**Background**

Club pilots want an electric radio-controlled helicopter of the 600 class for aerobatics: one main rotor with a flybar, and a tail rotor. We are a specialist maker selling through dealers, who also stock spares. It is a middle-priced product, so cost matters, but not ahead of sound flying. We plan 1,000 a year. We have a small machine shop and an assembly room. Outside suppliers cover sheet metal, castings, plastics, composites, woodwork, gears, heat treatment and finishing.

**Goals**

- Run on 37 V and 2,000 W.
- Weigh 3.6 kg ready to fly.
- Give at least 10° of blade pitch each way, for upright and inverted flight at up to 4 g.
- After a motor failure, land on the turning rotor with the tail still under control.
- Change the flight battery without tools.
- Let owners replace worn or crashed pieces with hand tools.

**Constraints**

- Main rotor no wider than 1.5 m; no longer than 1.5 m packed for a car.
- Each main blade and its attachment must hold a 4,500 N proof pull. The main rotor's drive must carry 10 N m.
- Flight battery: 10 cells, 5,000 mAh, 148 × 46 × 83 mm, 1.17 kg. It must stay put at 10 g forwards, and the helicopter must balance at the rotor shaft without ballast.
- Owners fit standard servos: case 40 × 20 mm, screw holes 48 × 10 mm apart.
- Body and tail must stand clear of 60 mm grass. Use is outdoors, from 0 to 40 °C, in dust and damp.
- Loss of the radio signal must stop the motor. Unplugging one connector must isolate the flight battery.

The designer's answer:

**What the rotor asks for**

1. **Rotor size and speed.** I choose a 1.35 m rotor at 1,600 rpm (168 rad/s). At 10 N m that is 1.68 kW at the shaft. A 4 g pull at 3.96 kg needs 155 N of thrust, ideally about 1.0 kW over this disc. A 1.2 m rotor would need 1.16 kW and leave less for blade drag.

2. **Blade pull.** I estimate a blade at 143 g with its centre of mass 0.35 m out: 0.143 × 0.35 × 168² ≈ 1,400 N. The 4,500 N proof load is about three times that.

**Balancing a heavy pack against a long tail**

3. **Pack in the nose.** The pack's middle lies 150 mm ahead of the mast. Placed under the mast, it would move the balance point back by 1.17 × 150 / 3.96 = 44 mm. A padded stop sets its place.

4. **Two flat plates.** The side frames are 2 mm phenolic laminate, 50 mm apart, which leaves 2 mm on each side of the pack. A moulded frame 353 mm long would need a large tool for 1,000 sets a year; routed plates need none. Milled aluminium bars and bearing blocks join them.

5. **A lip for the pack.** The front spacer, a 6 mm aluminium rod, stands 5 mm above the pack's underside. At 10 g it takes 1.17 × 98 = 115 N. As a point load at mid-span, that gives 115 × 50 / 4 / 21.2 = 68 MPa, which 6061-T6 carries easily, yielding at about 275 MPa.

**One gear stage and a freewheel**

6. **Ratio.** A 510 rpm/V outrunner turns 18,900 rpm unloaded at 37 V. Gears of 12 and 106 teeth, module 1, give 8.83:1, so the motor runs at 14,100 rpm with 25 % in hand for the governor. Two stages would keep the gears between the plates, but add a shaft, bearings and a second mesh. I let the 107 mm gear stand out through windows in the plates.

7. **Gear materials.** The teeth carry 10 / 0.053 = 189 N. The pinion is case-hardened steel; the gear is moulded acetal, quiet, dry-running and cheap to replace. A counter bearing supports the motor shaft beyond the pinion, and slots let the motor slide to set the mesh.

8. **Freewheel below the tail drive.** A roller clutch sits inside the gear's hub. The tail's front pulley is bolted to the mast, so the rotor still drives the tail when the motor stops. The 3 mm bolt passes 1,000 N through each shear plane at the 10 mm mast: 141 MPa in its plain shank.

**Holding the blades**

9. **Pull from blade to blade.** An 8 mm hardened spindle crosses the hub in O-rings, so the hub does not carry the balanced pull. Each grip, milled from 6061-T6, has two radial bearings and a thrust bearing. Around the blade bolt it sees 4,500 / (2 × 5.3 × 4) = 106 MPa at proof load. That is roughly what glass-filled nylon breaks at when damp; the aluminium yields at about 275 MPa. It is dearer than a moulding and 16 g heavier. The M4 end screw sees 4,500 / 8.78 = 513 MPa at proof load.

10. **Wooden blades.** Moulded composite blades need heated tools and hand lay-up; wood is routed. The front is maple, the rear cedar, and a 400 × 5 × 2 mm brass strip in the leading edge brings the centre of mass forward against flutter. Two 2 mm aluminium plates are glued and pinned to each root. At the bush they see 4,500 / (2 × 12 × 2) = 94 MPa.

**Steering through the flybar**

11. **Three servos straight to the swashplate.** One servo per function would need a mechanical mixer; the transmitter can mix instead. Horns of 16 mm move three balls 120° apart.

12. **Mixing.** A lever on each grip adds swashplate and flybar motion. Its arms pass on 20/31 of the swashplate's travel. At 34° of servo travel, 9.0 mm becomes 5.8 mm on a 28 mm arm, or 12° of pitch, with 11° of servo travel left for steering. I allow 1 N m per blade: 36 N at the grip arm, 23 N at each pitch rod, 15 N at each servo. That is 0.25 N m against 0.45 rated.

13. **Flybar.** It is 3 mm spring steel with moulded paddles, in a seesaw above the spindle. A washout sliding on the mast passes swashplate tilt to the paddles and takes out its rise and fall.

**A tail that works with the motor dead**

14. **Belt, not shaft.** A shaft needs two bevel pairs and their housings. One toothed belt twists a quarter turn inside the boom and drives the tail at 4.5:1, 7,200 rpm. Two idlers lead it into the tube.

15. **Boom length.** The tail shaft is 822 mm behind the mast, which leaves 14 mm in plan between the rotor sweeps. Holding 10 N m takes 12.2 N there. The 25 × 0.5 mm aluminium boom then sees 12.2 × 703 / 231 = 37 MPa behind its clamp. Two struts brace it.

16. **Tail pitch.** A rod, bellcrank and slider turn the grips. Brass weights on the blade bolts oppose the blades' pull toward flat pitch. I estimate 0.06 N m at the servo before friction, against 0.18 rated.

**Making it**

- Routed: laminate plates and fins, wooden blades.
- Moulded: tail grips, levers, clamps, tail case, skid struts, gear and tail pulley. Tooling is justified by repeated use and by spares; many bosses and deep walls have 0.7° of draft. Bores that need a close running fit, such as the washout's on the mast, are reamed afterwards.
- Turned or milled: mast fittings, hub, main grips, swash rings, bars and blocks.
- Vacuum-formed: two 0.7 mm ABS canopy halves and a PETG window.
- Bought: motor, 80 A controller, radio gear, bearings, belt, clutch, ball links, lead sleeves and screws.

**Putting it together**

1. Fit three of the servos, bars, idlers and spacers to the right plate, then tray and controller.
2. Add bearing blocks, gear with freewheel, belt, mast and motor. Close with the left plate, which carries the fourth servo.
3. Bolt on the landing gear and the boom. Build the tail, draw the boom back to tension the belt, and clamp it.
4. Fit swashplate, head, rods and blades.
5. Fit the radio and set its failsafe to cut the motor. Clip its leads mostly outside the right plate, clear of gear and pulley; no wire crosses a turning joint.
6. Slide in the pack, strap it, and push the canopy on to its two posts.

**Check against the brief**

- 37 V, 2,000 W: met; 54 A against the controller's 80 A.
- Mass 3.6 kg: missed. My estimate is 3.96 kg, with the pack the largest item. Will the buyer accept that? Otherwise 0.36 kg must come out of the 2.79 kg that is not pack, and which pieces can give it up has still to be worked out.
- Pitch 10° each way: met, 12°.
- Flight at 4 g: to be tested. Inverted, 155 N of thrust pushes the rotor toward the frame, and only the mast collar keeps the main gear off the side plates. A set screw could slip on the hard shaft, so a split collar clamps the mast all round. With 2,000 N in its M3 screw and a friction of 0.12, its two sides hold 2 × 0.12 × 2,000 = 480 N.
- Motor-off landing: tail drive met by layout; the landing is to be tested.
- Rotor width: met, 1.35 m. Packed length: met, 1.28 m with the main blades folded back.
- 4,500 N: to be tested. On paper the grips see 106 MPa around the blade bolt and yield at about 275 MPa. The M4 end screws govern at 513 MPa: they must be grade 12.9, proof stress 970 MPa, but the model names no grade yet.
- 10 N m: to be tested for the clutch in its thin aluminium hub and for the acetal teeth. Their roots see about 189 / (8 × 1 × 0.45) = 53 MPa, and acetal bears only some 30 MPa for millions of cycles. Their life at this load has to be worked out, or the gear widened.
- Pack at 10 g: to be tested. The lip is strong enough at 68 MPa, but the pack's centre lies about 40 mm above it, so the straps must keep the pack from tipping over.
- Balance: to be tested; estimated 4 mm ahead of the mast. Cancelling that takes the pack 4 × 3.96 / 1.17 = 14 mm back, but the motor's counter block leaves 4.5 mm, so other units must move too.
- Standard servos: met; frame openings are 40.4 × 20.4 mm, with screw holes 48 × 10 mm apart.
- Battery change without tools: met; the canopy pulls off and two straps open.
- Hand-tool repair: partly met. A new main gear means taking off the left plate, and bonded groups, such as the swashplate or a main grip with its inner bearing, are replaced whole. We supply dealers with those groups ready bonded, but with skids and flybars loose: the owner threads them through their mounts, then glues on the rear caps or paddles.
- Grass: met. The lowest point apart from the landing gear is the aerial's plastic tube. It starts 121 mm above the ground and is 55 mm long, so it ends 121 - 55 = 66 mm up; a 70 mm tube would end at 51 mm, in the grass. It still covers the 31 mm tip of a 2.4 GHz aerial. The fin comes next, 75 mm up. The radio's range is to be tested.
- Dust, damp and temperature: to be tested; gear and front pulley run open, and receiver and regulator sit outside the canopy. Whether these need covers must be settled before release.
- Signal loss: to be tested; we set the receiver's failsafe to cut the motor, and the manual tells the owner to set it again after binding another transmitter. Isolation: met by the battery plug. There is no fuse in the flight circuit, as is usual in model helicopters; I rely on the controller's current limit. That cannot stop a short ahead of it, so the pack's two leads, and those of spare packs, run in silicone-coated glass sleeves against chafing and cuts; a hard crash could still short them. This stays open: a fuse must be sized and fitted at the pack, or the buyer asked whether to go without.
- Cost: not costed; tooling and piece prices at 1,000 a year are still to be worked out.

**Grounded until the proof pull**

The model that follows has none of the weight saving yet. It is not released to fly until its grips and blades have held 4,500 N.

design.py (build123d, millimetres) builds the pieces and their assembly, and ends with product, the parts list, where each made piece names the folder of its shop programs. Its other words: bodies: what moves as one, the first standing still; joins: how the copies of a body hold; joints: a tree, each at 0 in the pose drawn; stops: copies that meet at the end of a range; loops: pins that close a linkage; couples: gears, screws, belts and cables; cables: drawn only; order: each copy with the way it comes from, and how far; show: about six seconds of the product at work; yearly: how many are made in a year; spec: the ratings, loads, sizes and flows of such a product; drives: what moves each axis; balances: it walks, flies, swims or balances. Part 1 of 4:

FILE: design.py
"""Electric model helicopter with a flybar, 600 class. The mast is the z axis and the nose points to -x."""

import functools
import math
from bisect import bisect
from collections import defaultdict
from typing import NamedTuple

from build123d import *


X, Y, Z = Vector(1, 0, 0), Vector(0, 1, 0), Vector(0, 0, 1)
ORIGIN = (0, 0, 0)
SIDES = (1, -1)
PITCH = {2: 0.4, 2.5: 0.45, 3: 0.5, 4: 0.7}  # metric coarse threads
M3_CLEAR = 3.2
DRAFT = 0.7  # degrees, on moulded walls
EDGE = 0.3  # lead-in chamfers
BOND = 0.04  # play of a bearing or dowel in a metal seat, for retaining compound
PRESS = 0.04  # what a bearing's seat in plastic is under its ring's size
RUNNING = 0.04  # play of a reamed eye or sleeve on what it runs on

# Bearings: bore, outside, width, then the flange's diameter and width
MAST_BEARING = (10, 19, 5)  # 6800
COUNTER_BEARING = (5, 19, 6)  # 635
SWASH_BEARING = (25, 37, 7)  # 6805
FREEWHEEL_BEARING = (12, 18, 4)  # 6701
GRIP_BEARING = (8, 16, 5)  # 688
GRIP_THRUST = (8, 16, 5)  # F8-16M
SMALL_BEARING = (3, 6, 2.5, 7.2, 0.6)  # MF63
TAIL_BEARING = (5, 10, 4, 11.6, 0.8)  # MF105
TAIL_GRIP_BEARING = (5, 10, 4)  # MR105
TAIL_THRUST = (5, 10, 4)  # F5-10M
SLIDER_BEARING = (7, 11, 3, 12.2, 0.6)  # MF117
SWASH_BALL = (12, 22, 10, 7, 18)  # GE12C: bore, outside, inner width, outer width, sphere
CLUTCH = (12, 18, 16)  # HF1216
SHIM, THICK_WASHER = 0.5, 1.5
PAIR_HALF = SMALL_BEARING[2] + SHIM  # from the middle of a lever on two small bearings to the outside of its shims

# Chassis
PLATE, FIN_T = 2, 1.5
INSIDE = 25  # half the room between the side frames
OUTSIDE = INSIDE + PLATE
FRAME_Z = 108
FRAME_OUTLINE = [(-234, FRAME_Z), (119, FRAME_Z), (119, 247), (93, 270), (70, 278), (32, 278), (16, 289), (-40, 289),
                 (-46, 227), (-88, 227), (-102, 220), (-178, 220), (-234, 150)]
SLOT = (24, 9)
SLOT_COLUMNS = [-46 + 39 * k for k in range(4)]
SLOT_ROWS = [126 + 20 * k for k in range(3)]
LEAD_SLOT = (8, 252)  # x, z; it lets the side servos' leads out
NOSE_WINDOWS = [(-178, 152, 52, 56), (-112, 160, 60, 74)]  # x, z, length, height
BAR_H, BAR_W, BAR_WAIST, BAR_SCREWS = 7, 15, 6, 9  # cross bars
BAR_INNER, BAR_OUTER = 12.5, 19  # their upright tapped holes, from the middle
BLOCK_W, BLOCK_SCREWS, BLOCK_DOWELS = 25, 16, 19
LOWER_BLOCK_Z, UPPER_BLOCK_Z, COUNTER_BLOCK_Z = 234, 279, 193  # undersides
STRUT_X = (-124, 95)
TRAY_BAR_X, TRAY_X, TRAY_WINDOWS = -200, (-222, -78), [(-162, 50), (-99, 26)]  # its windows as x, length
FRONT_SHELF, REAR_SHELF = (-140, 209), (47, 151)  # x, underside of the bar
STOP_BAR = (-66, 160)  # rear face and middle of the bar that stands on edge behind the battery
SHELF = (78, 48)
IDLER_BAR, GUIDE_BAR = (58, 231.5), (58, 269.5)
BARS = [(STRUT_X[0], FRAME_Z), (STRUT_X[1], FRAME_Z), (TRAY_BAR_X, FRAME_Z), FRONT_SHELF, REAR_SHELF, GUIDE_BAR, IDLER_BAR]
SPACERS = [(112, 132), (-228, 120)]  # the front one is the lip that the battery drops behind
POST, POST_END = (24, 272), 53.4  # x, z of the canopy posts, and where their grommets begin

# Landing gear
TRACK, SKID_D, SKID_WALL, FOOT_R = 190, 9, 0.7, 6.5
BOW_T, BOW_FLAT, BOW_ANGLE = 5, 28, 80
BOW_TOP_W, BOW_FOOT_W, BOW_SWEEP = 22, 14, 12
SKID_REAR, SKID_STRAIGHT, SKID_BEND_R, SKID_ANGLE, SKID_TOE = 113, 273, 30, 37, 28
FOOT_DROP = FRAME_Z - FOOT_R
FOOT_BOSS = SKID_D / 2 + 6

# Main drive
MODULE, GEAR_TEETH, PINION_TEETH, TOOTH_SHIFT = 1, 106, 12, 0.3
GEAR_BACKLASH, PINION_BACKLASH = 0.15, 0.05
GEAR_Z, GEAR_W, GEAR_WEB, GEAR_SCREW_R = 203, 8, 3, 15
MOTOR_X = -MODULE * (GEAR_TEETH + PINION_TEETH) / 2
MOTOR_D, MOTOR_H, MOTOR_BASE, MOTOR_SHAFT, MOTOR_SHAFT_L = 46, 58, 8, 5, 29
MOTOR_HOLES, MOTOR_PILOT = 25, (16, 2)  # the usual outrunner mount: two M3, and a pilot of this diameter and length
MOTOR_DOWEL = (4, 28)
MOTOR_PLATE_Z, MOTOR_PLATE_L, MOTOR_PLATE_SCREWS = 216, 50, 36
PINION_Z, PINION_W, PINION_L, PINION_SCREW = 202, 10, 16, 13
MAST_D, MAST_BORE, MAST_Z = 10, 7, (186, 391)
SLEEVE_FLANGE, FREEWHEEL_D, FREEWHEEL_SHOULDER, FREEWHEEL_FLOAT = 1.5, 22, 13.8, 0.1
FREEWHEEL_SEAT = FREEWHEEL_BEARING[2] + 0.5  # each bearing stands clear of the clutch
FREEWHEEL_Z, FREEWHEEL_L = MAST_Z[0] + SLEEVE_FLANGE, CLUTCH[2] + 2 * FREEWHEEL_SEAT
PULLEY_Z, PULLEY_HUB, PULLEY_BOLT_Z, PULLEY_FLAT = 213, 8, 217, 9
BELT_PITCH, FRONT_TEETH, TAIL_TEETH, BELT_W, BELT_T = 3, 54, 12, 6, 1.3  # HTD 3M
FRONT_R, TAIL_R = (round(n * BELT_PITCH / math.tau - 0.38, 2) for n in (FRONT_TEETH, TAIL_TEETH))
GROOVE_D, GROOVE_DEPTH, PULLEY_W = 2, 1.2, 8
IDLER_R, IDLER_L, IDLER_SPACER = 5, 8.8, 5

# Servos, standard case: origin on the output shaft, under the flange
SERVO_L, SERVO_W, SERVO_DEEP, SERVO_FLANGE, SERVO_NOSE = 40, 20, 26.5, 2.5, 10
SERVO_HOLES = [(-SERVO_NOSE + u, v) for u in (24, -24) for v in (5, -5)]
HORN, HORN_TOP, HORN_T, STANDOFF = 16, 14.5, 3, 6
SIDE_SERVO, REAR_SERVO, TAIL_SERVO = (-25, 249), (54, 257), (98, 184)  # x, z of the shafts

# Ball links, M2 with 4.75 mm balls
BALL_D, BALL_SEAT, BALL_TOP, BALL_FOOT, LINK_L, LINK_BORE = 4.75, 4.5, 3, 4.8, 11.5, 6.8
FLYBAR_BALL_D, FLYBAR_BALL_L, FLYBAR_LINK_L = 6, 7, 12.5
EYE_L, LEVER_T, BALL_THREAD = 8.5, 3.8, 4.5
BUSH_L = LEVER_T + 0.1
LINK_BUSH = (2.1, 3.2, 5, 0.6)  # bore, outside, flange, flange width
ROD_D, ROD_THREAD, RODS = 2, 10, {"Short rod": 50, "Medium rod": 61, "Paddle rod": 66, "Long rod": 70, "Tail rod": 692}

# Swashplate and washout
SWASH_Z, SWASH_OUTER_R, SWASH_INNER_R, SWASH_THROUGH = 318, 38, 23, 34
SWASH_STEP, SWASH_LIP, EAR_T, EAR_W, EAR_TOP = 4.5, 1.2, 4, 7, 3.5
GUIDE_X, GUIDE_TOP, GUIDE_SLOT, GUIDE_POST = 45, 351, (301, 335), (7.5, 14, 3.6)  # the post is a channel: depth, width, wall
WASHOUT_Z, WASHOUT_PIVOT, WASHOUT_FACE = 350, 8, 7.5
WASHOUT_PIN, WASHOUT_PIN_L, WASHOUT_PIN_IN = (7.5, 4), 40, 6

# Rotor head
ROTOR_AZIMUTH = 1.5
ROTOR_R, SPINDLE_Z, SPINDLE_D, SPINDLE_HALF = 675, 400, 8, 51
HUB_BOTTOM, HUB_TOP, HUB_T, HUB_STEM, HUB_BARREL, HUB_BOLT_Z = -28, 41, 17, 11.5, 15.5, -18  # from the spindle
DAMPER_BORE, DAMPER_CORD = 13.4, 3
FLYBAR_UP, FLYBAR_D, FLYBAR_HALF, FLYBAR_TILT, FLYBAR_BALL = 26, 3, 198, 15, 48
SEESAW_HALF, SEESAW_PAD, SEESAW_H = 19.4, 7, 9
CONTROL_ARM, CONTROL_HUB, CONTROL_BALL, CONTROL_SCREW, CONTROL_T = 22, 7, 7, 4, 6
FLYBAR_FLAT = (4, 0.3)  # width and depth, under each control arm's set screw
GRIP_START, GRIP_FORK, BLADE_BOLT, GRIP_GAP, GRIP_H, GRIP_BOSS_H = 27, 55, 73, 14, 23, 27
GRIP_SHOULDER = 6.5
MIXER_PIVOT, MIXER_INNER = 28, 17
MIXER_X = BALL_SEAT + LEVER_T / 2
GRIP_ARM_END = MIXER_X + PAIR_HALF
BUTTON_R, BUTTON_H, BUTTON_SEAT, BUTTON_CHEEK = 32.5, 7, 4, (16, 2, 3)
BLADE_L = ROTOR_R - BLADE_BOLT
BLADE_CHORD, BLADE_LEAD, BLADE_T, BLADE_EDGE, BLADE_RAKE = 56, 13, 7, 1.2, 12
BLADE_ROOT, BLADE_TAPER, BLADE_SWELL, BLADE_BUSH_D, BLADE_FOLD = (46, 76), 64, 1.45, 7, (-110, 102)  # the root thins between its two sizes
BLADE_JOINT = [(24, 12), (90, 7)]  # the glue line between the hardwood front and the light rear, which runs on to the tip
ROOT_PLATE, ROOT_PINS, ROOT_PIN_D = (46, 19, 2), (21, 37), 3  # length from the bolt, width, thickness
BLADE_CORE = GRIP_GAP - 0.1 - 2 * ROOT_PLATE[2]
WEIGHT, WEIGHT_AT = (400, 5, 2), (370, -6, -0.5)  # the strip in the leading edge, and its middle
PADDLE_TIP, PADDLE_L, PADDLE_CHORD, PADDLE_LEAD, PADDLE_T, PADDLE_RAKE = 294, 111, 48, 15, 4.4, 12
PADDLE_THREAD = FLYBAR_HALF - (PADDLE_TIP - PADDLE_L)

# Tail
BOOM_D, BOOM_WALL, BOOM_Z, BOOM_X = 25, 0.5, 226, (76, 796)
CLAMP_GAP, CLAMP_WALL, CLAMP_BOLT = 0.3, 2.5, 16
CLAMP_X, CLAMP_L, CLAMP_BOLTS = 97.5, 43, (-14.5, 14.5)
PEG_D, PEG_H, CLAMP_PEG, CASE_PEG, BOOM_SLOT = 4, 1.5, -12, -47, 16  # pegs that key the boom, and its slots' length
GYRO_X, GYRO_SEAT = 137, 17
ROD_GUIDES = (255, 480, 661)
FIN_X, FIN_CLAMP_L, FIN_CLAMP_H = 545, 14, 15.5
BRACE_D, BRACE_L, BRACE_TONGUE, BRACE_T, BRACE_SOCKET = 5, 426, 12, 3, (6, 22)
TAIL_X, TAIL_HUB_Y, TAIL_AZIMUTH, TAIL_ROTOR_R = 822, 62, 15, 130
TAIL_SHAFT_D, TAIL_SHAFT_Y, TAIL_PIN_Y = 5, (-15, 67.5), -7.2
CASE_L, CASE_H, CASE_SEAT, CASE_LAND, CASE_FLOAT = 64, 16, 11, -24, 0.15
CASE_DOWEL, CASE_DOWELS = (2, 10), [(0, s * CLAMP_BOLT) for s in SIDES]
CASE_BOLTS = [(x, v * CLAMP_BOLT) for x in (-57, -37) for v in SIDES] + [(17, 0)]
TAIL_HUB_D, TAIL_GRIP_START, TAIL_SHOULDER, TAIL_FORK, TAIL_BOLT, TAIL_GAP = 11, 7, 2, 26.5, 35, 11
TAIL_HUB_HALF = TAIL_GRIP_START + 2 * TAIL_GRIP_BEARING[2] + TAIL_SHOULDER + TAIL_THRUST[2] + SHIM
TAIL_ROOT_T, TAIL_BOSS_D, TAIL_WEIGHT = 4, 11.5, (8, 3.5)  # the blade's root and bosses; diameter and length of a counterweight
TAIL_CHORD, TAIL_LEAD, TAIL_BLADE_T, TAIL_ARM, YOKE_T, YOKE_HINGE = 28, 7, 3, 12, 5.4, 7
SLIDER_Y, CRANK_ARM, CRANK_DROP, TAIL_ROD_Y = 32, 20, 17, 6
TAIL_ROD_Z = TAIL_SERVO[1] + HORN
FIN_OUTLINE = [(-87, 3), (-80, 18), (-60, 35), (-38, 52), (-20, 65), (-3, 71), (26, 74), (7, 38), (-4, 6), (-3, -28),
               (11, -82), (42, -152), (13, -145), (-26, -97), (-60, -42)]
FIN_WINDOWS = [[(-59, -24), (-13, -24), (0, -73), (-31, -72), (-52, -39)], [(-25, -82), (3, -83), (27, -140), (16, -137)],
               [(-24, 50), (-15, 58), (12, 66), (-3, 37), (-14, 21)], [(-66, 22), (-40, 42), (-35, 36), (-49, 22)]]
STAB_OUTLINE = [(-28, 0), (-23, 36), (11, 90), (34, 90), (21, 36), (21, 0)]
STAB_WINDOWS = [[(-20, 22), (-18, 35), (-17, 37), (16, 37), (16, 22)], [(-13, 42), (14, 85), (28, 85), (17, 42)]]

# Canopy: its lines in side view and plan as x, z and x, y, from the nose back
CANOPY_NOSE = (-322, 141)
CANOPY_TOP = [(-308, 165), (-275, 194), (-240, 221), (-188, 253), (-120, 285), (-30, 320), (90, 325)]
CANOPY_BELLY = [(-308, 122), (-275, 108), (-225, 97), (-140, 90), (-30, 92), (90, 110)]
CANOPY_PLAN = [(-308, 21), (-275, 39), (-225, 54), (-140, 65), (-60, 66), (20, 62), (90, 53)]
CANOPY_WAIST = 110  # how far its widest line rises toward the rear
CANOPY_FULL = (2.3, 2.8)  # how full its sections are above and below that line
CANOPY_WALL, CANOPY_DRAFT = 0.7, 4
CANOPY_TRIM = [(-136, 70), (-136, 118), (-126, 150), (-90, 184), (-38, 228), (12, 250), (84, 279), (56, 288), (8, 291), (-42, 290), (-56, 340)]
WINDOW_TRIM = [(-290, 206), (-272, 185), (-232, 174), (-188, 174), (-146, 198), (-56, 264), (-86, 274), (-118, 284), (-134, 312)]
WINDOW_T, WINDOW_LAP, GLUE_LINE = 0.5, 4, 0.15
GROMMET = (4, 7, 10, 5, 1.6)  # bore, groove, outside, length, groove width
CANOPY_PAD = (10, 20, 18)  # foam under the tray's front bar; it presses the canopy's lower edge back on to the front strut

# Bought units: length, width, height
BATTERY, BATTERY_X, STRAP_X, STOP_PAD = (148, 46, 83), -150, (-165, -98), (76, 46)
CONTROLLER, RECEIVER, REGULATOR, RADIO_PACK = (72, 32, 16), (44, 26, 15), (42, 24, 12), (72, 22, 34)
RECEIVER_AT, REGULATOR_AT = (71, 138), (5, 130)  # x, z, outside the right frame
RADIO_AT, RADIO_PAD, RADIO_STRAP = (80, -13), (65, 44), (66, 12)  # x, y on the rear shelf; x and length of its pad and its strap
GYRO, TAPE = (27, 27, 20), 1
SERVO_PLUG, SUPPLY_PLUG, POWER_PLUG, PLUG_IN = (8, 2.6, 14), (10.2, 5.2, 15), (21, 10, 20), 7  # width, height, length; how deep they sit
CHANNELS, CHANNEL_PITCH, CORE_D, SUPPLY_D = 6, 3.2, 1.2, 2.2
AERIAL, AERIAL_IN = (1.6, 3, 55), 5  # bore, outside and length of its tube, which ends above the grass; how deep that sits
CLIP_L, CLIP_BORE, CLIP_WALL, GROMMET_LIP = 8, 6, 1, 0.8
UPRIGHT_CLIPS, LEVEL_CLIPS = [(59, 203), (72, 203)], [(98, 226), (38, 186), (-14, 186), (-66, 186)]  # x, z, outside the right frame
INNER_CLIP, SUPPLY_SLOT = (0, 247), (SLOT_COLUMNS[2], SLOT_ROWS[-1])  # inside the left frame; where the radio battery's leads come out
EARTH_X, EARTH_W, TERMINAL_T, TERMINAL_L = 121.2, 3.5, 0.5, 9


# ---------------------------------------------------------------- features that many pieces share

class Drilled(NamedTuple):
    """A hole: where it enters, the way it runs, its diameter and depth, and "clear", "reamed" or "tapped"."""
    at: tuple
    along: Vector
    d: float
    depth: float
    kind: str = "clear"
    blind: bool = False

    @property
    def core(self):
        return self.d - PITCH[self.d] if self.kind == "tapped" else self.d

    @property
    def core_depth(self):
        return self.depth + (3 * PITCH[self.d] if self.blind and self.kind == "tapped" else self.blind * 1.0)


def tapped(at, along, d, depth, blind=False):
    return Drilled(at, along, d, depth, "tapped", blind)


def drill(holes):
    for hole in holes:
        on_base = (Align.CENTER, Align.CENTER, Align.MIN)
        with Locations(Plane(origin=hole.at, z_dir=hole.along)):
            with Locations((0, 0, -0.3)):
                Cylinder(hole.d / 2, hole.depth + (0.3 if hole.blind else 0.6), align=on_base, mode=Mode.SUBTRACT)
            if hole.blind:
                Cylinder(hole.core / 2, hole.core_depth, align=on_base, mode=Mode.SUBTRACT)
                with Locations((0, 0, hole.core_depth)):
                    Cone(hole.core / 2, 0, 0.3 * hole.core, align=on_base, mode=Mode.SUBTRACT)


def round_bar(start, end, d, end_d=None, mode=Mode.ADD):
    """A cylinder or cone from point to point."""
    start, end = Vector(start), Vector(end)
    plane, length = Plane(origin=start, z_dir=end - start), (end - start).length
    add(Solid.make_cone(d / 2, end_d / 2, length, plane) if end_d else Solid.make_cylinder(d / 2, length, plane), mode=mode)


def drafted(length):
    """What a moulded diameter changes by over this length."""
    return 2 * abs(length) * math.tan(math.radians(DRAFT))


def boss(x, y, root_z, end_z, d):
    """A moulded boss along z, drafted from its root."""
    round_bar((x, y, root_z), (x, y, end_z), d, d - drafted(end_z - root_z))


def cored(start, tip, d):
    """A hole that a core pin leaves, of this diameter at the pin's tip."""
    round_bar(start, tip, d + drafted((Vector(tip) - Vector(start)).length), d, mode=Mode.SUBTRACT)


def lead_in(at, along, d):
    """The chamfer at the mouth of a hole of this diameter."""
    round_bar(at, Vector(at) + along * EDGE, d + 2 * EDGE, d, mode=Mode.SUBTRACT)


def bearing_seat(at, along, d, depth):
    round_bar(at, Vector(at) + along * depth, d, mode=Mode.SUBTRACT)
    lead_in(at, along, d)


def slab(x0, x1, y0, y1, z0, z1, mode=Mode.ADD):
    add(Solid.make_box(x1 - x0, y1 - y0, z1 - z0, Plane((x0, y0, z0))), mode=mode)


def rounded_outline(points, radius):
    with BuildSketch() as outline:
        Polygon(*points, align=None)
        fillet(outline.vertices(), radius)
    face = outline.sketch.face()
    return face if face.normal_at().Z > 0 else -face


def lever_outline(*eyes):
    """Round eyes (x, y, radius), each joined to the first by tangents."""
    x0, y0, r0 = eyes[0]
    with BuildSketch() as outline:
        for x, y, r in eyes:
            with Locations((x, y)):
                Circle(r)
        for x, y, r in eyes[1:]:
            way, spread = math.atan2(y - y0, x - x0), math.acos((r0 - r) / math.hypot(x - x0, y - y0))
            left, right = (Vector(math.cos(way + s * spread), math.sin(way + s * spread)) for s in SIDES)
            Polygon(Vector(x0, y0) + right * r0, Vector(x, y) + right * r, Vector(x, y) + left * r, Vector(x0, y0) + left * r0, align=None)
    return outline.sketch


def stepped(outside, inside=(), edge=EDGE):
    """The half section (r, z) of a turned piece from rows (diameter, from z, to z), its outer corners chamfered."""
    inside = inside or [(0, outside[0][1], outside[-1][2])]
    corners = [(d / 2, z) for d, *ends in outside for z in ends] + [(d / 2, z) for d, *ends in inside for z in ends][::-1]
    section = []
    for before, here, after in zip(corners[-1:] + corners[:-1], corners, corners[1:] + corners[:1]):
        a, b = Vector(here) - Vector(before), Vector(after) - Vector(here)
        if here[0] > 0 and a.cross(b).Z > 0 and edge:
            size = min(edge, round(min(a.length, b.length) / 5, 1))
            ends = (Vector(here) - a.normalized() * size, Vector(here) + b.normalized() * size)
            section += [(round(p.X, 4), round(p.Y, 4)) for p in ends] if size else [here]
        else:
            section.append(here)
    return section


def spin(section, axis=Axis.Z, mode=Mode.ADD):
    """Revolves a half section (r, place along the axis) about z or x."""
    points = [(r, 0, z) if axis == Axis.Z else (z, r, 0) for r, z in section]
    revolve(Face(Wire.make_polygon(points)), axis, mode=mode)


def turned(section, holes=()):
    with BuildPart() as piece:
        spin(section)
        drill(holes)
    return piece.part


def tube(bore, outside, length, start=0, edge=EDGE):
    return stepped([(outside, start, start + length)], [(bore, start, start + length)], edge)


def polar(radius, degrees, z=0):
    return Vector(radius * math.cos(math.radians(degrees)), radius * math.sin(math.radians(degrees)), z)


def gear_outline(teeth, shift, backlash):
    """Involute teeth of 20 degrees, the first on +x."""
    pitch_r, angle = teeth * MODULE / 2, math.radians(20)
    base, tip, root = pitch_r * math.cos(angle), pitch_r + MODULE * (1 + shift), pitch_r - MODULE * (1.25 - shift)

    def half_width(r):
        roll = math.acos(min(base / r, 1))
        thick = (math.pi / 2 + 2 * shift * math.tan(angle) - backlash / MODULE) / teeth
        return math.degrees(thick + math.tan(angle) - angle - math.tan(roll) + roll)

    radii, edges = [root + (tip - root) * k / 5 for k in range(6)], []
    for k in range(teeth):
        middle, step = 360 * k / teeth, 360 / teeth
        rising = [polar(r, middle - half_width(r)) for r in radii]
        falling = [polar(r, middle + half_width(r)) for r in radii[::-1]]
        edges += [Edge.make_spline(rising), Edge.make_three_point_arc(rising[-1], polar(tip, middle), falling[0]), Edge.make_spline(falling),
                  Edge.make_three_point_arc(falling[-1], polar(root, middle + step / 2), polar(root, middle + step - half_width(root)))]
    return Face(Wire(edges))


def belt_grooves(teeth, radius, z, draft=0):
    """Round-bottomed grooves of a 3M pulley"""
    with BuildSketch(Plane.XY.offset(z), mode=Mode.PRIVATE) as grooves:
        with PolarLocations(radius - GROOVE_DEPTH + GROOVE_D / 2 + 1, teeth):
            SlotCenterToCenter(2, GROOVE_D)
    extrude(grooves.sketch, PULLEY_W, taper=-draft, mode=Mode.SUBTRACT)


def half_thickness(u, thickness, edge):
    """A symmetric NACA section at the share u of its chord, with a blunt trailing edge."""
    return 5 * thickness * (0.2969 * math.sqrt(u) - 0.126 * u - 0.3516 * u ** 2 + 0.2843 * u ** 3 - 0.1036 * u ** 4) + u * edge / 2


def aerofoil(x, chord, lead, thickness, edge):
    """The section across x, its nose toward -y."""
    shares = [(k / 12) ** 2 for k in range(13)]
    upper = [Vector(x, u * chord - lead, half_thickness(u, thickness, edge)) for u in shares]
    points = [Vector(p.X, p.Y, -p.Z) for p in upper[:0:-1]] + upper
    return Wire([Edge.make_spline(points, parameters=list(range(len(points)))), Edge.make_line(points[-1], points[0])])


def blade_plan(length, chord, lead, taper, rake):
    """Round root with a short neck, straight leading edge, a trailing edge that tapers in to the neck, and a raked tip."""
    trail, r = chord - lead, lead - 0.5
    with BuildSketch() as plan:
        with BuildLine():
            Polyline((0, -r), (taper / 4, -lead - 1), (length - rake, -lead - 1), (length, trail + 1), (taper + 2, trail + 1), (r, lead + 1), (0, r))
            ThreePointArc((0, r), (-r, 0), (0, -r))
        make_face()
    return plan.sketch


def blade_blank(length, chord, lead, thickness, edge, root_t, root, taper, rake):
    """A blade along +x from its bolt: the section swells toward the root, where two flats are left for the grip."""
    swollen = BLADE_SWELL * root_t
    stations = [(-lead - 1, swollen), (root[0], swollen), (root[1], thickness), (length + 1, thickness)]
    add(Solid.make_loft([aerofoil(x, chord, lead, t, edge) for x, t in stations], ruled=True))
    extrude(blade_plan(length, chord, lead, taper, rake), root_t / 2, both=True, mode=Mode.INTERSECT)


def saddle(x0, x1, bolts, height):
    """Half of a clamp round the boom, which lies along x: a flange at the split, a shell and bolt bosses."""
    reach, shell = CLAMP_BOLT + 3.8, BOOM_D + 2 * CLAMP_WALL
    round_bar((x0 - 1, 0, 0), (x1 + 1, 0, 0), shell)
    slab(x0 - 1, x1 + 1, -reach - 1, reach + 1, 0, CLAMP_GAP + CLAMP_WALL)
    with BuildSketch(Plane.XY.offset(CLAMP_GAP), mode=Mode.PRIVATE) as plan:
        with Locations(((x0 + x1) / 2, 0)):
            RectangleRounded(x1 - x0, 2 * reach, 3.5)
    extrude(plan.sketch, shell, taper=DRAFT, mode=Mode.INTERSECT)
    for x, y in bolts:
        boss(x, y, CLAMP_GAP, height, 7)


# ---------------------------------------------------------------- chassis

def side_holes(spacing):
    return [tapped((x * spacing / 2, y * INSIDE, BAR_H / 2), Y * -y, 3, 7.5, blind=True) for x in SIDES for y in SIDES]


def screw_pair(x, underside, spacing):
    return [(x + s * spacing / 2, underside + BAR_H / 2) for s in SIDES]


SERVO_PLACES = [(SIDE_SERVO, -90), (REAR_SERVO, 180), (TAIL_SERVO, 90)]  # and the way each case's nose points in the side frame
BAR_POINTS = [p for x, z in BARS for p in screw_pair(x, z, BAR_SCREWS)]
BLOCK_POINTS = screw_pair(0, LOWER_BLOCK_Z, BLOCK_SCREWS) + screw_pair(0, UPPER_BLOCK_Z, BLOCK_SCREWS)
STOP_POINTS = [(STOP_BAR[0] - BAR_H / 2, STOP_BAR[1] + s * BAR_SCREWS / 2) for s in SIDES]
MOTOR_POINTS = screw_pair(MOTOR_X, MOTOR_PLATE_Z, MOTOR_PLATE_SCREWS) + screw_pair(MOTOR_X, COUNTER_BLOCK_Z, BLOCK_SCREWS)
CLAMP_POINTS = [(CLAMP_X + x, BOOM_Z + v * CLAMP_BOLT) for x in CLAMP_BOLTS for v in SIDES]
EARTH_POINT = MOTOR_POINTS[1]


def through_plate(points, d=M3_CLEAR, thickness=PLATE):
    return [Drilled((x, y, thickness), -Z, d, thickness) for x, y in points]


def servo_screw_points(place, turn):
    return [tuple(Vector(place) + Vector(p).rotate(Axis.Z, turn))[:2] for p in SERVO_HOLES]


SIDE_FRAME_HOLES = (through_plate(BAR_POINTS + STOP_POINTS + BLOCK_POINTS + CLAMP_POINTS + SPACERS + [POST])
                    + through_plate([p for place, turn in SERVO_PLACES for p in servo_screw_points(place, turn)], 2.7))


def make_side_frame():
    with BuildPart() as piece:
        with BuildSketch():
            add(rounded_outline(FRAME_OUTLINE, 4))
            with Locations([(x, z) for x in SLOT_COLUMNS for z in SLOT_ROWS] + [LEAD_SLOT]):
                RectangleRounded(*SLOT, 4, mode=Mode.SUBTRACT)
            for x, z, length, height in NOSE_WINDOWS:
                with Locations((x, z)):
                    RectangleRounded(length, height, 8, mode=Mode.SUBTRACT)
            low, high, top = GEAR_Z - 2.5, GEAR_Z + GEAR_W + 3.5, BOOM_Z + 5.5
            window = [(-52, low), (52, low), (52, high), (26, high), (14, top), (-14, top), (-26, high), (-52, high)]
            add(rounded_outline(window, 3), mode=Mode.SUBTRACT)
            for place, turn in SERVO_PLACES:
                with Locations(Location(Vector(place) - polar(SERVO_L / 2 - SERVO_NOSE, turn), turn)):
                    RectangleRounded(SERVO_L + 0.4, SERVO_W + 0.4, 1.5, mode=Mode.SUBTRACT)
            with Locations(MOTOR_POINTS):  # the motor slides to set the mesh
                SlotCenterToCenter(2, M3_CLEAR, mode=Mode.SUBTRACT)
        extrude(amount=PLATE)
        drill(SIDE_FRAME_HOLES)
    return piece.part


def frame_block(length):
    """A block that stands between the side frames, its upright edges broken."""
    with BuildSketch(mode=Mode.PRIVATE) as plan:
        RectangleRounded(length, 2 * INSIDE, 1)
    extrude(plan.sketch, BAR_H)


CROSS_BAR_HOLES = side_holes(BAR_SCREWS) + [tapped((0, s * y, BAR_H), -Z, 3, BAR_H) for s in SIDES for y in (BAR_INNER, BAR_OUTER)]


def make_cross_bar():
    with BuildPart() as piece:
        frame_block(BAR_W)
        with BuildSketch():
            with GridLocations(BAR_WAIST + BAR_W, 1, 2, 1):
                RectangleRounded(BAR_W, 2 * INSIDE - 22, 3.5)
        extrude(amount=BAR_H, mode=Mode.SUBTRACT)
        drill(CROSS_BAR_HOLES)
    return piece.part


DOWEL_HOLES = [Drilled((0, s * BLOCK_DOWELS, BAR_H), -Z, MOTOR_DOWEL[0] + BOND, BAR_H, "reamed") for s in SIDES]  # they keep the counter bearing in line with the motor
BEARING_BLOCK_HOLES = side_holes(BLOCK_SCREWS) + DOWEL_HOLES + [Drilled((0, 0, BAR_H), -Z, 16, BAR_H)]
BLOCK_SEAT = ((0, 0, BAR_H), -Z, MAST_BEARING[1] + BOND, MAST_BEARING[2])


def make_bearing_block():
    with BuildPart() as piece:
        frame_block(BLOCK_W)
        bearing_seat(*BLOCK_SEAT)
        drill(BEARING_BLOCK_HOLES)
    return piece.part


MOTOR_PLATE_HOLES = (side_holes(MOTOR_PLATE_SCREWS) + [Drilled((0, s * MOTOR_HOLES / 2, BAR_H), -Z, M3_CLEAR, BAR_H) for s in SIDES]
                     + [Drilled((x * 9, y * 19, BAR_H), -Z, 8, BAR_H) for x in SIDES for y in SIDES] + DOWEL_HOLES)
MOTOR_SEAT = ((0, 0, BAR_H), -Z, MOTOR_PILOT[0], BAR_H)


def make_motor_plate():
    with BuildPart() as piece:
        frame_block(MOTOR_PLATE_L)
        with BuildSketch():
            with GridLocations(33, 1, 2, 1):  # air to the motor
                RectangleRounded(11, 27, 4)
        extrude(amount=BAR_H, mode=Mode.SUBTRACT)
        bearing_seat(*MOTOR_SEAT)
        drill(MOTOR_PLATE_HOLES)
    return piece.part


FRAME_SPACER = stepped([(6, -INSIDE, INSIDE)])
FRAME_SPACER_HOLES = [tapped((0, 0, s * INSIDE), Z * -s, 3, 7.5, blind=True) for s in SIDES]
SERVO_STANDOFF = tube(2.7, 5, STANDOFF)
POST_L = POST_END - OUTSIDE
CANOPY_POST = stepped([(7, 0, POST_L), (GROMMET[0], POST_L, POST_L + GROMMET[3]), (5.2, POST_L + GROMMET[3], POST_L + GROMMET[3] + 2.5)], edge=0.5)
CANOPY_POST_HOLES = [tapped(ORIGIN, Z, 3, 7.5, blind=True)]


def make_frame_spacer():
    return turned(FRAME_SPACER, FRAME_SPACER_HOLES)


def make_servo_standoff():
    return turned(SERVO_STANDOFF)


def make_canopy_post():
    return turned(CANOPY_POST, CANOPY_POST_HOLES)


TRAY_POINTS = [(x, s * BAR_INNER) for x in (TRAY_BAR_X, STRUT_X[0]) for s in SIDES]
SHELF_POINTS = [(0, s * BAR_INNER) for s in SIDES]
TRAY_HOLES, SHELF_HOLES = through_plate(TRAY_POINTS), through_plate(SHELF_POINTS)
SINK_D = 6.8  # ISO 10642 M3


def countersink(points):
    for x, y in points:
        round_bar((x, y, PLATE), (x, y, PLATE - (SINK_D - M3_CLEAR) / 2), SINK_D, M3_CLEAR, mode=Mode.SUBTRACT)


def make_battery_tray():
    with BuildPart() as piece:
        with BuildSketch():
            with Locations((sum(TRAY_X) / 2, 0)):
                RectangleRounded(TRAY_X[1] - TRAY_X[0], BATTERY[1], 5)
            for x, length in TRAY_WINDOWS:
                with Locations((x, 0)):
                    RectangleRounded(length, 28, 8, mode=Mode.SUBTRACT)
        extrude(amount=PLATE)
        drill(TRAY_HOLES)
        countersink(TRAY_POINTS)
    return piece.part


def make_shelf():
    with BuildPart() as piece:
        with BuildSketch():
            RectangleRounded(*SHELF, 4)
            with GridLocations(38, 1, 2, 1):
                RectangleRounded(26, 18, 6, mode=Mode.SUBTRACT)
        extrude(amount=PLATE)
        drill(SHELF_HOLES)
        countersink(SHELF_POINTS)
    return piece.part


# ---------------------------------------------------------------- landing gear

def bow_outline(inset):
    """What the strut's arch encloses, seen from the front, down to the skids' centres."""
    lean = math.radians(BOW_ANGLE)
    inner_face = (TRACK / 2 - BOW_FLAT) * math.sin(lean) - FOOT_DROP * math.cos(lean) - FOOT_R + 0.3
    outer_r = (inner_face + BOW_T) / (1 - math.cos(lean))
    r = outer_r - inset
    corner = BOW_FLAT + r * math.tan(lean / 2)
    foot = corner + (FOOT_DROP - inset) / math.tan(lean)
    with BuildSketch(Plane.YZ, mode=Mode.PRIVATE) as arch:
        Polygon((-foot, -FOOT_DROP), (foot, -FOOT_DROP), (corner, -inset), (-corner, -inset), align=None)
        fillet(arch.vertices().group_by(Axis.Y)[-1], r)
    return arch.sketch


SKID_STRUT_HOLES = [tapped((-BOW_SWEEP, s * TRACK / 2, FOOT_BOSS - FOOT_DROP), -Z, 3, FOOT_BOSS - SKID_D / 2) for s in SIDES]
SKID_BORE, SKID_BORE_END = SKID_D + 0.05, BOW_FOOT_W / 2 + 2 - BOW_SWEEP


def make_skid_strut(drilled=True):
    with BuildPart() as piece:
        extrude(bow_outline(0), 30, both=True)
        extrude(bow_outline(BOW_T), 30, both=True, mode=Mode.SUBTRACT)
        for s in SIDES:
            round_bar((-30, s * TRACK / 2, -FOOT_DROP), (30, s * TRACK / 2, -FOOT_DROP), 2 * FOOT_R)
        with BuildSketch(Plane.XZ):
            Polygon((-BOW_TOP_W / 2, 0.5), (-BOW_SWEEP - BOW_FOOT_W / 2, -FRAME_Z - 0.5), (-BOW_SWEEP + BOW_FOOT_W / 2, -FRAME_Z - 0.5), (BOW_TOP_W / 2, 0.5), align=None)
        extrude(amount=TRACK, both=True, mode=Mode.INTERSECT)
        for s in SIDES:
            boss(-BOW_SWEEP, s * TRACK / 2, -FOOT_DROP, FOOT_BOSS - FOOT_DROP, 6.2)
            cored((-BOW_SWEEP - 8, s * TRACK / 2, -FOOT_DROP), (SKID_BORE_END, s * TRACK / 2, -FOOT_DROP), SKID_BORE)
            round_bar((0, s * BAR_OUTER, 1), (0, s * BAR_OUTER, -BOW_T - 1), M3_CLEAR, mode=Mode.SUBTRACT)
        drill(SKID_STRUT_HOLES * drilled)
    return piece.part


TOE_WAY = Vector(-math.cos(math.radians(SKID_ANGLE)), 0, math.sin(math.radians(SKID_ANGLE)))
TOE_START = Vector(-SKID_STRAIGHT - SKID_BEND_R * TOE_WAY.Z, 0, SKID_BEND_R * (1 + TOE_WAY.X))
TOE_END = TOE_START + TOE_WAY * SKID_TOE


def make_skid():
    with BuildPart() as piece:
        with BuildLine():
            run = Line(ORIGIN, (-SKID_STRAIGHT, 0, 0))
            TangentArc(run @ 1, TOE_START, tangent=-X)
            Line(TOE_START, TOE_END)
        with BuildSketch(Plane.YZ):
            Circle(SKID_D / 2)
            Circle(SKID_D / 2 - SKID_WALL, mode=Mode.SUBTRACT)
        sweep()
    return piece.part


CAP_L, PLUG_L = 20, 7


def make_skid_cap():
    with BuildPart() as piece:
        boss(0, 0, -CAP_L, 2, 12.4)
        fillet(piece.edges().sort_by(Axis.Z)[-1], 2.5)
        round_bar(ORIGIN, (0, 0, -CAP_L), SKID_D + 0.04, SKID_D + 0.42, mode=Mode.SUBTRACT)
    return piece.part


def make_skid_plug():
    with BuildPart() as piece:
        boss(0, 0, 0, 3, SKID_D)
        fillet(piece.edges().sort_by(Axis.Z)[-1], 2.5)
        boss(0, 0, 0, -PLUG_L, SKID_D - 2 * SKID_WALL - 0.04)
        round_bar((0, 0, 1), (0, 0, -PLUG_L), 3.6, 3.9, mode=Mode.SUBTRACT)
    return piece.part


# ---------------------------------------------------------------- main drive

MAST = tube(MAST_BORE, MAST_D, MAST_Z[1] - MAST_Z[0], edge=0.5)
MAST_HOLES = [Drilled((0, MAST_D / 2, PULLEY_BOLT_Z - MAST_Z[0]), -Y, 3.1, MAST_D),
              Drilled((MAST_D / 2, 0, SPINDLE_Z + HUB_BOLT_Z - MAST_Z[0]), -X, 3.1, MAST_D)]
MAST_FIT = MAST_D + 0.02
COLLAR_D, COLLAR_L, COLLAR_SLIT = 24, 7, 1
COLLAR_SCREW = Vector(8.2, -6, 4)  # the seat of its head
MAST_COLLAR = stepped([(12.5, 0, 1), (COLLAR_D, 1, COLLAR_L)], [(MAST_D, 0, COLLAR_L)])
MAST_COLLAR_HOLES = [Drilled(tuple(COLLAR_SCREW), Y, M3_CLEAR, -COLLAR_SCREW.Y - COLLAR_SLIT / 2),
                     tapped((COLLAR_SCREW.X, COLLAR_SLIT / 2, COLLAR_SCREW.Z), Y, 3, 10)]
SLEEVE_L = PULLEY_Z + PULLEY_HUB - MAST_Z[0]
FREEWHEEL_SLEEVE = stepped([(FREEWHEEL_SHOULDER, 0, SLEEVE_FLANGE), (CLUTCH[0], SLEEVE_FLANGE, SLEEVE_L)], [(MAST_FIT, 0, SLEEVE_L)], 0.2)
FREEWHEEL_SLEEVE_HOLES = [Drilled((0, CLUTCH[0] / 2, PULLEY_BOLT_Z - MAST_Z[0]), -Y, 3.1, CLUTCH[0])]
GEAR_SEAT = GEAR_Z + GEAR_W - GEAR_WEB - FREEWHEEL_Z
CLUTCH_SEAT = CLUTCH[1] - 0.03  # R6, for a drawn cup in aluminium
FREEWHEEL_HUB = stepped([(FREEWHEEL_D + 1, 0, GEAR_SEAT - 5), (37, GEAR_SEAT - 5, GEAR_SEAT), (FREEWHEEL_D, GEAR_SEAT, FREEWHEEL_L)],
                        [(FREEWHEEL_BEARING[1] + BOND, 0, FREEWHEEL_BEARING[2]), (CLUTCH_SEAT, FREEWHEEL_SEAT, FREEWHEEL_L - FREEWHEEL_SEAT),
                         (FREEWHEEL_BEARING[1] + BOND, FREEWHEEL_L - FREEWHEEL_BEARING[2], FREEWHEEL_L)])
GEAR_SCREWS = [polar(GEAR_SCREW_R, 45 + 90 * k) for k in range(4)]
FREEWHEEL_HUB_HOLES = [tapped((p.X, p.Y, GEAR_SEAT), -Z, 3, 5) for p in GEAR_SCREWS]


def make_mast():
    return turned(MAST, MAST_HOLES)


def make_mast_collar():
    """Split on one side, where its screw draws it tight round the mast."""
    with BuildPart() as piece:
        spin(MAST_COLLAR)
        slab(0, COLLAR_D, -COLLAR_SLIT / 2, COLLAR_SLIT / 2, -1, COLLAR_L + 1, Mode.SUBTRACT)
        slab(COLLAR_SCREW.X - 3, COLLAR_D, -COLLAR_D, COLLAR_SCREW.Y, -1, COLLAR_L + 1, Mode.SUBTRACT)
        drill(MAST_COLLAR_HOLES)
    return piece.part


def make_freewheel_sleeve():
    return turned(FREEWHEEL_SLEEVE, FREEWHEEL_SLEEVE_HOLES)


def make_freewheel_hub():
    return turned(FREEWHEEL_HUB, FREEWHEEL_HUB_HOLES)


GEAR_RIM_R = 48.5


def make_main_gear():
    with BuildPart() as piece:
        extrude(gear_outline(GEAR_TEETH, -TOOTH_SHIFT, GEAR_BACKLASH), GEAR_W)
        boss_depth = GEAR_W - GEAR_WEB
        round_bar(ORIGIN, (0, 0, boss_depth), 2 * GEAR_RIM_R, 2 * GEAR_RIM_R - 0.6, mode=Mode.SUBTRACT)
        fillet(piece.edges().filter_by_position(Axis.Z, boss_depth - 0.1, boss_depth + 0.1).filter_by(GeomType.CIRCLE), 0.8)
        with BuildSketch():
            Circle(FREEWHEEL_D / 2 + 0.05)
            with Locations(GEAR_SCREWS):
                Circle(M3_CLEAR / 2)
            with PolarLocations(33.5, 6):
                Circle(12)
        extrude(amount=GEAR_W, mode=Mode.SUBTRACT)
    return piece.part


PINION_TIP = MODULE * (PINION_TEETH + 2 + 2 * TOOTH_SHIFT)
PINION_HUB, PINION_BORE = 10, MOTOR_SHAFT + 0.02
PINION_BLANK = stepped([(PINION_TIP, 0, PINION_W), (PINION_HUB, PINION_W, PINION_L)], [(PINION_BORE, 0, PINION_L)])
PINION_HOLES = [tapped((PINION_HUB / 2, 0, PINION_SCREW), -X, 3, (PINION_HUB - MOTOR_SHAFT) / 2 + 0.3)]


def make_pinion():
    with BuildPart() as piece:
        spin(PINION_BLANK)
        with BuildSketch():
            Circle(PINION_TIP)
            add(gear_outline(PINION_TEETH, TOOTH_SHIFT + 0.002, PINION_BACKLASH), mode=Mode.SUBTRACT)
        extrude(amount=PINION_W, mode=Mode.SUBTRACT)
        drill(PINION_HOLES)
    return piece.part


PULLEY_TEETH_Z, PULLEY_L = BOOM_Z - PULLEY_W / 2 - PULLEY_Z, LOWER_BLOCK_Z - PULLEY_Z
PULLEY_HUB_D, PULLEY_FLAT_H = 20, 7.5
PULLEY_NOSE = round(FREEWHEEL_Z + FREEWHEEL_L + FREEWHEEL_FLOAT - PULLEY_Z, 1)
FRONT_PULLEY = stepped([(FREEWHEEL_SHOULDER, PULLEY_NOSE, 0), (PULLEY_HUB_D, 0, PULLEY_HUB), (2 * FRONT_R + 3.4, PULLEY_HUB, PULLEY_TEETH_Z),
                        (2 * FRONT_R, PULLEY_TEETH_Z, PULLEY_TEETH_Z + PULLEY_W), (12.5, PULLEY_TEETH_Z + PULLEY_W, PULLEY_L)],
                       [(CLUTCH[0] + 0.02, PULLEY_NOSE, PULLEY_HUB), (MAST_FIT, PULLEY_HUB, PULLEY_L)], 0.2)
PULLEY_POCKETS = [Drilled(tuple(polar(16.5, 60 * k, PULLEY_TEETH_Z + PULLEY_W)), -Z, 12, PULLEY_W + 1) for k in range(6)]
FRONT_PULLEY_HOLES = [Drilled((0, PULLEY_FLAT, PULLEY_BOLT_Z - PULLEY_Z), -Y, 3.1, 2 * PULLEY_FLAT)]


def make_front_pulley():
    with BuildPart() as piece:
        spin(FRONT_PULLEY)
        belt_grooves(FRONT_TEETH, FRONT_R, PULLEY_TEETH_Z)
        slab(-10, 10, PULLEY_FLAT, 12, 0, PULLEY_FLAT_H, Mode.SUBTRACT)
        slab(-10, 10, -12, -PULLEY_FLAT, 0, PULLEY_FLAT_H, Mode.SUBTRACT)
        drill(PULLEY_POCKETS + FRONT_PULLEY_HOLES)
    return piece.part


IDLER = stepped([(13, -IDLER_L / 2, -3.4), (2 * IDLER_R, -3.4, 3.4), (13, 3.4, IDLER_L / 2)], [(SMALL_BEARING[1] - PRESS, -IDLER_L / 2, IDLER_L / 2)], 0.2)
SPACER_TUBE = (3.1, 4.3)


def make_idler():
    return turned(IDLER)


def make_idler_spacer():
    return turned(tube(*SPACER_TUBE, IDLER_SPACER, edge=0))


# ---------------------------------------------------------------- swashplate and washout

SWASH_FLANGE_R, SWASH_BOTTOM = SWASH_INNER_R - BALL_SEAT, -SWASH_STEP - SWASH_BEARING[2]
SWASH_THROAT = SWASH_BALL[1] - 2
SWASH_SLEEVE = stepped([(SWASH_BALL[0] - BOND, -8, SWASH_BALL[2] / 2), (13.4, SWASH_BALL[2] / 2, 6)], [(MAST_D + RUNNING, -8, 6)], 0.2)  # it slides on the mast
SWASH_INNER = stepped([(SWASH_BEARING[0] - BOND, SWASH_BOTTOM, -SWASH_STEP), (28.5, -SWASH_STEP, -EAR_TOP), (2 * SWASH_FLANGE_R, -EAR_TOP, EAR_TOP)],
                      [(SWASH_THROAT, SWASH_BOTTOM, -SWASH_BALL[3] / 2), (SWASH_BALL[1] + BOND, -SWASH_BALL[3] / 2, EAR_TOP)])
SWASH_INNER_HOLES = [tapped(tuple(polar(SWASH_FLANGE_R, 90 * k)), -polar(1, 90 * k), 2, 5.1, blind=True) for k in range(4)]
SWASH_ANGLES, EAR_R = (0, 120, 240), SWASH_OUTER_R - BALL_SEAT
SWASH_OUTER_HOLES = [tapped(tuple(polar(EAR_R, a)), -polar(1, a), 2, EAR_T) for a in SWASH_ANGLES]
SWASH_SEAT = ((0, 0, -SWASH_STEP), -Z, SWASH_BEARING[1] + BOND, SWASH_BEARING[2])


def make_swash_sleeve():
    return turned(SWASH_SLEEVE)


def make_swash_inner_ring():
    return turned(SWASH_INNER, SWASH_INNER_HOLES)


def make_swash_outer_ring():
    with BuildPart() as piece:
        with BuildSketch(Plane.XY.offset(-SWASH_STEP)) as plan:
            Circle(21)
            with PolarLocations(EAR_R / 2, 3):
                Rectangle(EAR_R, EAR_W)
            fillet([v for v in plan.vertices() if math.hypot(v.X, v.Y) < 22 and abs(v.Y) > 1], 3.5)
        extrude(amount=-EAR_T)
        round_bar((0, 0, -SWASH_STEP), (0, 0, SWASH_BOTTOM - SWASH_LIP), 42)
        with BuildSketch(Plane.XY.offset(-SWASH_STEP)):
            with PolarLocations(EAR_R - EAR_T / 2, 3):
                Rectangle(EAR_T, EAR_W)
        extrude(amount=SWASH_STEP + EAR_TOP)
        Cylinder(SWASH_THROUGH / 2, 40, mode=Mode.SUBTRACT)
        bearing_seat(*SWASH_SEAT)
        drill(SWASH_OUTER_HOLES)
    return piece.part


GUIDE_ROLLER = (2.2, 4, 9)  # bore, outside, length; it floats on the rear ball's long screw


def make_guide_roller():
    return turned(tube(*GUIDE_ROLLER, edge=0))


GUIDE_FOOT, GUIDE_BASE = 3, GUIDE_BAR[1] + BAR_H


def guide_slot():
    with BuildSketch(Plane.YZ, mode=Mode.PRIVATE) as slot:
        with Locations((0, sum(GUIDE_SLOT) / 2 - GUIDE_BASE)):
            SlotOverall(GUIDE_SLOT[1] - GUIDE_SLOT[0], GUIDE_ROLLER[1] + 0.2, rotation=90)
    return slot.sketch


def make_swash_guide():
    front, (depth, width, wall) = GUIDE_X - GUIDE_BAR[0], GUIDE_POST
    with BuildPart() as piece:
        with BuildSketch():
            add(rounded_outline([(front, -9), (-5, -17), (7, -17), (7, 17), (-5, 17), (front, 9)], 2))
            with Locations(SHELF_POINTS):
                Circle(M3_CLEAR / 2, mode=Mode.SUBTRACT)
        extrude(amount=GUIDE_FOOT)
        with BuildSketch(Plane.XY.offset(GUIDE_FOOT)):
            with Locations((front + depth / 2, 0)):
                Rectangle(depth, width)
            with Locations((front + depth / 2 + wall, 0)):
                Rectangle(depth, width - 2 * wall, mode=Mode.SUBTRACT)
        extrude(amount=GUIDE_TOP - GUIDE_BASE - GUIDE_FOOT, taper=DRAFT)
        fillet([edge for edge in piece.edges().group_by(Axis.Z)[-1] if abs(edge.center().Y) > width / 2 - 1.2], 1.5)
        for z, length, thickness in ((GUIDE_FOOT, 15, 2.6), (GUIDE_FOOT + 18, 1, 2)):  # gusset
            with BuildSketch(Plane.XY.offset(z)):
                with Locations((front + 2.5 + length / 2, 0)):
                    Rectangle(length, thickness)
        loft()
        extrude(guide_slot(), 20, both=True, mode=Mode.SUBTRACT)
    return piece.part


WASHOUT_HALF, WASHOUT_PIN_HALF = 7, 3
WASHOUT_BASE_HOLES = ([tapped((-s * WASHOUT_PIVOT, s * WASHOUT_FACE, 0), Y * -s, 3, 7, blind=True) for s in SIDES]
                      + [Drilled((s * WASHOUT_PIN[0], s * WASHOUT_PIN[1], WASHOUT_PIN_HALF), -Z, 2.05, 2 * WASHOUT_PIN_HALF, "reamed") for s in SIDES]
                      + [Drilled((0, 0, WASHOUT_HALF), -Z, MAST_D + 0.05, 2 * WASHOUT_HALF, "reamed")])


def make_washout_base(drilled=True):
    with BuildPart() as piece:
        for s in SIDES:
            boss(0, 0, 0, s * WASHOUT_HALF, 15)
            round_bar((-s * WASHOUT_PIVOT, -s * 2.5, 0), (-s * WASHOUT_PIVOT, s * WASHOUT_FACE, 0), 5.9)
            with Locations((s * WASHOUT_PIN[0], s * WASHOUT_PIN[1])):
                Cylinder(2.8, 2 * WASHOUT_PIN_HALF)
        Cylinder(MAST_D / 2 - 0.3, 20, mode=Mode.SUBTRACT)
        drill(WASHOUT_BASE_HOLES * drilled)
    return piece.part


WASHOUT_IN, WASHOUT_OUT = SWASH_INNER_R - WASHOUT_PIVOT, CONTROL_ARM + WASHOUT_PIVOT
WASHOUT_PLANE = WASHOUT_FACE + PAIR_HALF
WASHOUT_CRANK = WASHOUT_PLANE - BUSH_L / 2


def lever_tap(x, y):
    return tapped((x, y, LEVER_T / 2), -Z, 2, BALL_THREAD)


def lever_boss(x):
    """Lengthens the thread of a ball's screw on the lever's back."""
    boss(x, 0, -LEVER_T / 2, LEVER_T / 2 - BALL_THREAD, 4.6)


def lever_seat():
    """The seat of a lever's two flanged bearings, one from each side."""
    for s in SIDES:
        bearing_seat(Z * s * LEVER_T / 2, Z * -s, SMALL_BEARING[1] - PRESS, LEVER_T / 2)


WASHOUT_ARM_HOLES = [lever_tap(WASHOUT_OUT, 0), tapped((-WASHOUT_IN, 0, -WASHOUT_CRANK), Z, 2, 6.5, blind=True)]

def make_washout_arm(drilled=True):
    with BuildPart() as piece:
        extrude(lever_outline((0, 0, 5), (-WASHOUT_IN, 0, 3), (WASHOUT_OUT, 0, 2.8)), LEVER_T / 2, both=True)
        boss(-WASHOUT_IN, 0, -LEVER_T / 2, -WASHOUT_CRANK, 5.2)
        lever_boss(WASHOUT_OUT)
        lever_seat()
        drill(WASHOUT_ARM_HOLES * drilled)
    return piece.part


LINK_EYE_HOLES = [tapped((EYE_L, 0, 0), -X, 2, 4.2, blind=True), Drilled((0, 0, LEVER_T / 2), -Z, LINK_BUSH[1] + RUNNING, LEVER_T, "reamed")]


def make_link_eye(drilled=True):
    with BuildPart() as piece:
        with BuildSketch():
            Circle(3.1)
            with Locations((EYE_L / 2, 0)):
                Rectangle(EYE_L, 4.4)
        extrude(amount=LEVER_T / 2, both=True)
        drill(LINK_EYE_HOLES * drilled)
    return piece.part


def bush_section(bore, outside, flange, flange_w):
    return stepped([(outside, 0, BUSH_L), (flange, BUSH_L, BUSH_L + flange_w)], [(bore, 0, BUSH_L + flange_w)], 0.1)


def make_link_bush():
    return turned(bush_section(*LINK_BUSH))


# ---------------------------------------------------------------- rotor head

HUB_WINDOW = (2 * (SEESAW_PAD + SHIM + SMALL_BEARING[4]),
              2 * (SEESAW_H / 2 / math.cos(math.radians(FLYBAR_TILT)) + HUB_T / 2 * math.tan(math.radians(FLYBAR_TILT))))  # it stops the seesaw
HUB_BRIDGE = HUB_TOP - FLYBAR_UP - HUB_WINDOW[1] / 2
HUB_SEATS = [((s * HUB_BARREL, 0, 0), X * -s, DAMPER_BORE, 2 * DAMPER_CORD) for s in SIDES] + [((0, 0, HUB_BOTTOM), Z, MAST_FIT, MAST_Z[1] - SPINDLE_Z - HUB_BOTTOM)]
HUB_HOLES = ([Drilled((HUB_BARREL - 2 * DAMPER_CORD, 0, 0), -X, SPINDLE_D + 1, 2 * (HUB_BARREL - 2 * DAMPER_CORD)),
              Drilled((HUB_STEM, 0, HUB_BOLT_Z), -X, 3.1, 2 * HUB_STEM), Drilled((HUB_STEM, 0, FLYBAR_UP), -X, SMALL_BEARING[1] + BOND, 2 * HUB_STEM, "reamed"),
              tapped((0, 0, HUB_TOP), -Z, 3, HUB_BRIDGE)]
             + [Drilled((s * WASHOUT_PIN[0], s * WASHOUT_PIN[1], HUB_BOTTOM), Z, 2 + BOND, WASHOUT_PIN_IN, "reamed", blind=True) for s in SIDES])


def make_rotor_hub():
    half = [(HUB_STEM, HUB_BOTTOM), (HUB_STEM, -13), (HUB_BARREL, -9.5), (HUB_BARREL, 9.5), (HUB_STEM, 13), (HUB_STEM, HUB_TOP)]
    with BuildPart() as piece:
        with BuildSketch(Plane.XZ) as side:
            Polygon(*half, *[(-x, z) for x, z in half[::-1]], align=None)
            fillet([v for v in side.vertices() if abs(v.Y) == 13], 4)
            fillet([v for v in side.vertices() if v.Y in (HUB_BOTTOM, HUB_TOP)], 1.5)
            with Locations((0, FLYBAR_UP)):
                RectangleRounded(*HUB_WINDOW, 2.4, mode=Mode.SUBTRACT)
        extrude(amount=HUB_T / 2, both=True)
        for seat in HUB_SEATS:
            bearing_seat(*seat)
        drill(HUB_HOLES)
    return piece.part


SPINDLE = stepped([(SPINDLE_D, -SPINDLE_HALF, SPINDLE_HALF)])
SPINDLE_HOLES = [tapped((0, 0, s * SPINDLE_HALF), Z * -s, 4, 11, blind=True) for s in SIDES]
DAMPER_SPACER = stepped([(13, 0, 1.2), (10.2, 1.2, GRIP_START - HUB_BARREL)], [(SPINDLE_D + 0.05, 0, GRIP_START - HUB_BARREL)], 0.2)
GRIP_THRUST_SEAT, GRIP_OUTER_SEAT = GRIP_START + GRIP_BEARING[2] + GRIP_SHOULDER, SPINDLE_HALF - GRIP_BEARING[2]
THRUST_RING = tube(SPINDLE_D + 0.1, 10.5, GRIP_OUTER_SEAT - GRIP_THRUST_SEAT - GRIP_THRUST[2], edge=0)  # from the thrust bearing to the outer bearing's inner ring
BLADE_BUSH = tube(4.1, BLADE_BUSH_D - 0.06, GRIP_GAP - 0.4, 0.2 - GRIP_GAP / 2)


def make_spindle():
    return turned(SPINDLE, SPINDLE_HOLES)


def make_damper_spacer():
    return turned(DAMPER_SPACER)


def make_thrust_spacer():
    return turned(THRUST_RING)


def make_blade_bush():
    return turned(BLADE_BUSH)


def grip_body(start, fork, bolt, gap, height, cheek, bolt_d, bosses=0, taper=2):
    """A barrel along x that ends in two cheeks for the blade; bosses is the height over any that stand round its bolt."""
    spin([(0, start), (height / 2 - 1.2, start), (height / 2 - 0.3, start + 3), (height / 2 - 0.3, fork), (0, fork)], Axis.X)
    with BuildSketch(mode=Mode.PRIVATE) as plan:
        SlotCenterPoint(((fork + bolt) / 2, 0), (bolt, 0), 2 * cheek)
    for s in SIDES:
        extrude(plan.sketch if s > 0 else -plan.sketch.face(), height / 2, taper=taper)
        if bosses:
            round_bar((bolt, 0, s * height / 2), (bolt, 0, s * bosses / 2), 1.7 * cheek, 1.3 * cheek)
    slab(fork, bolt + 2 * cheek, -2 * cheek, 2 * cheek, -gap / 2, gap / 2, Mode.SUBTRACT)
    with BuildSketch(Plane.XZ, mode=Mode.PRIVATE) as mouth:  # the blade's lead-in
        tip = bolt + cheek + 1
        Polygon((tip - 3, -gap / 2), (tip, -gap / 2 - 0.9), (tip, gap / 2 + 0.9), (tip - 3, gap / 2), align=None)
    extrude(mouth.sketch, cheek, both=True, mode=Mode.SUBTRACT)
    round_bar((bolt, 0, -height), (bolt, 0, height), bolt_d, mode=Mode.SUBTRACT)
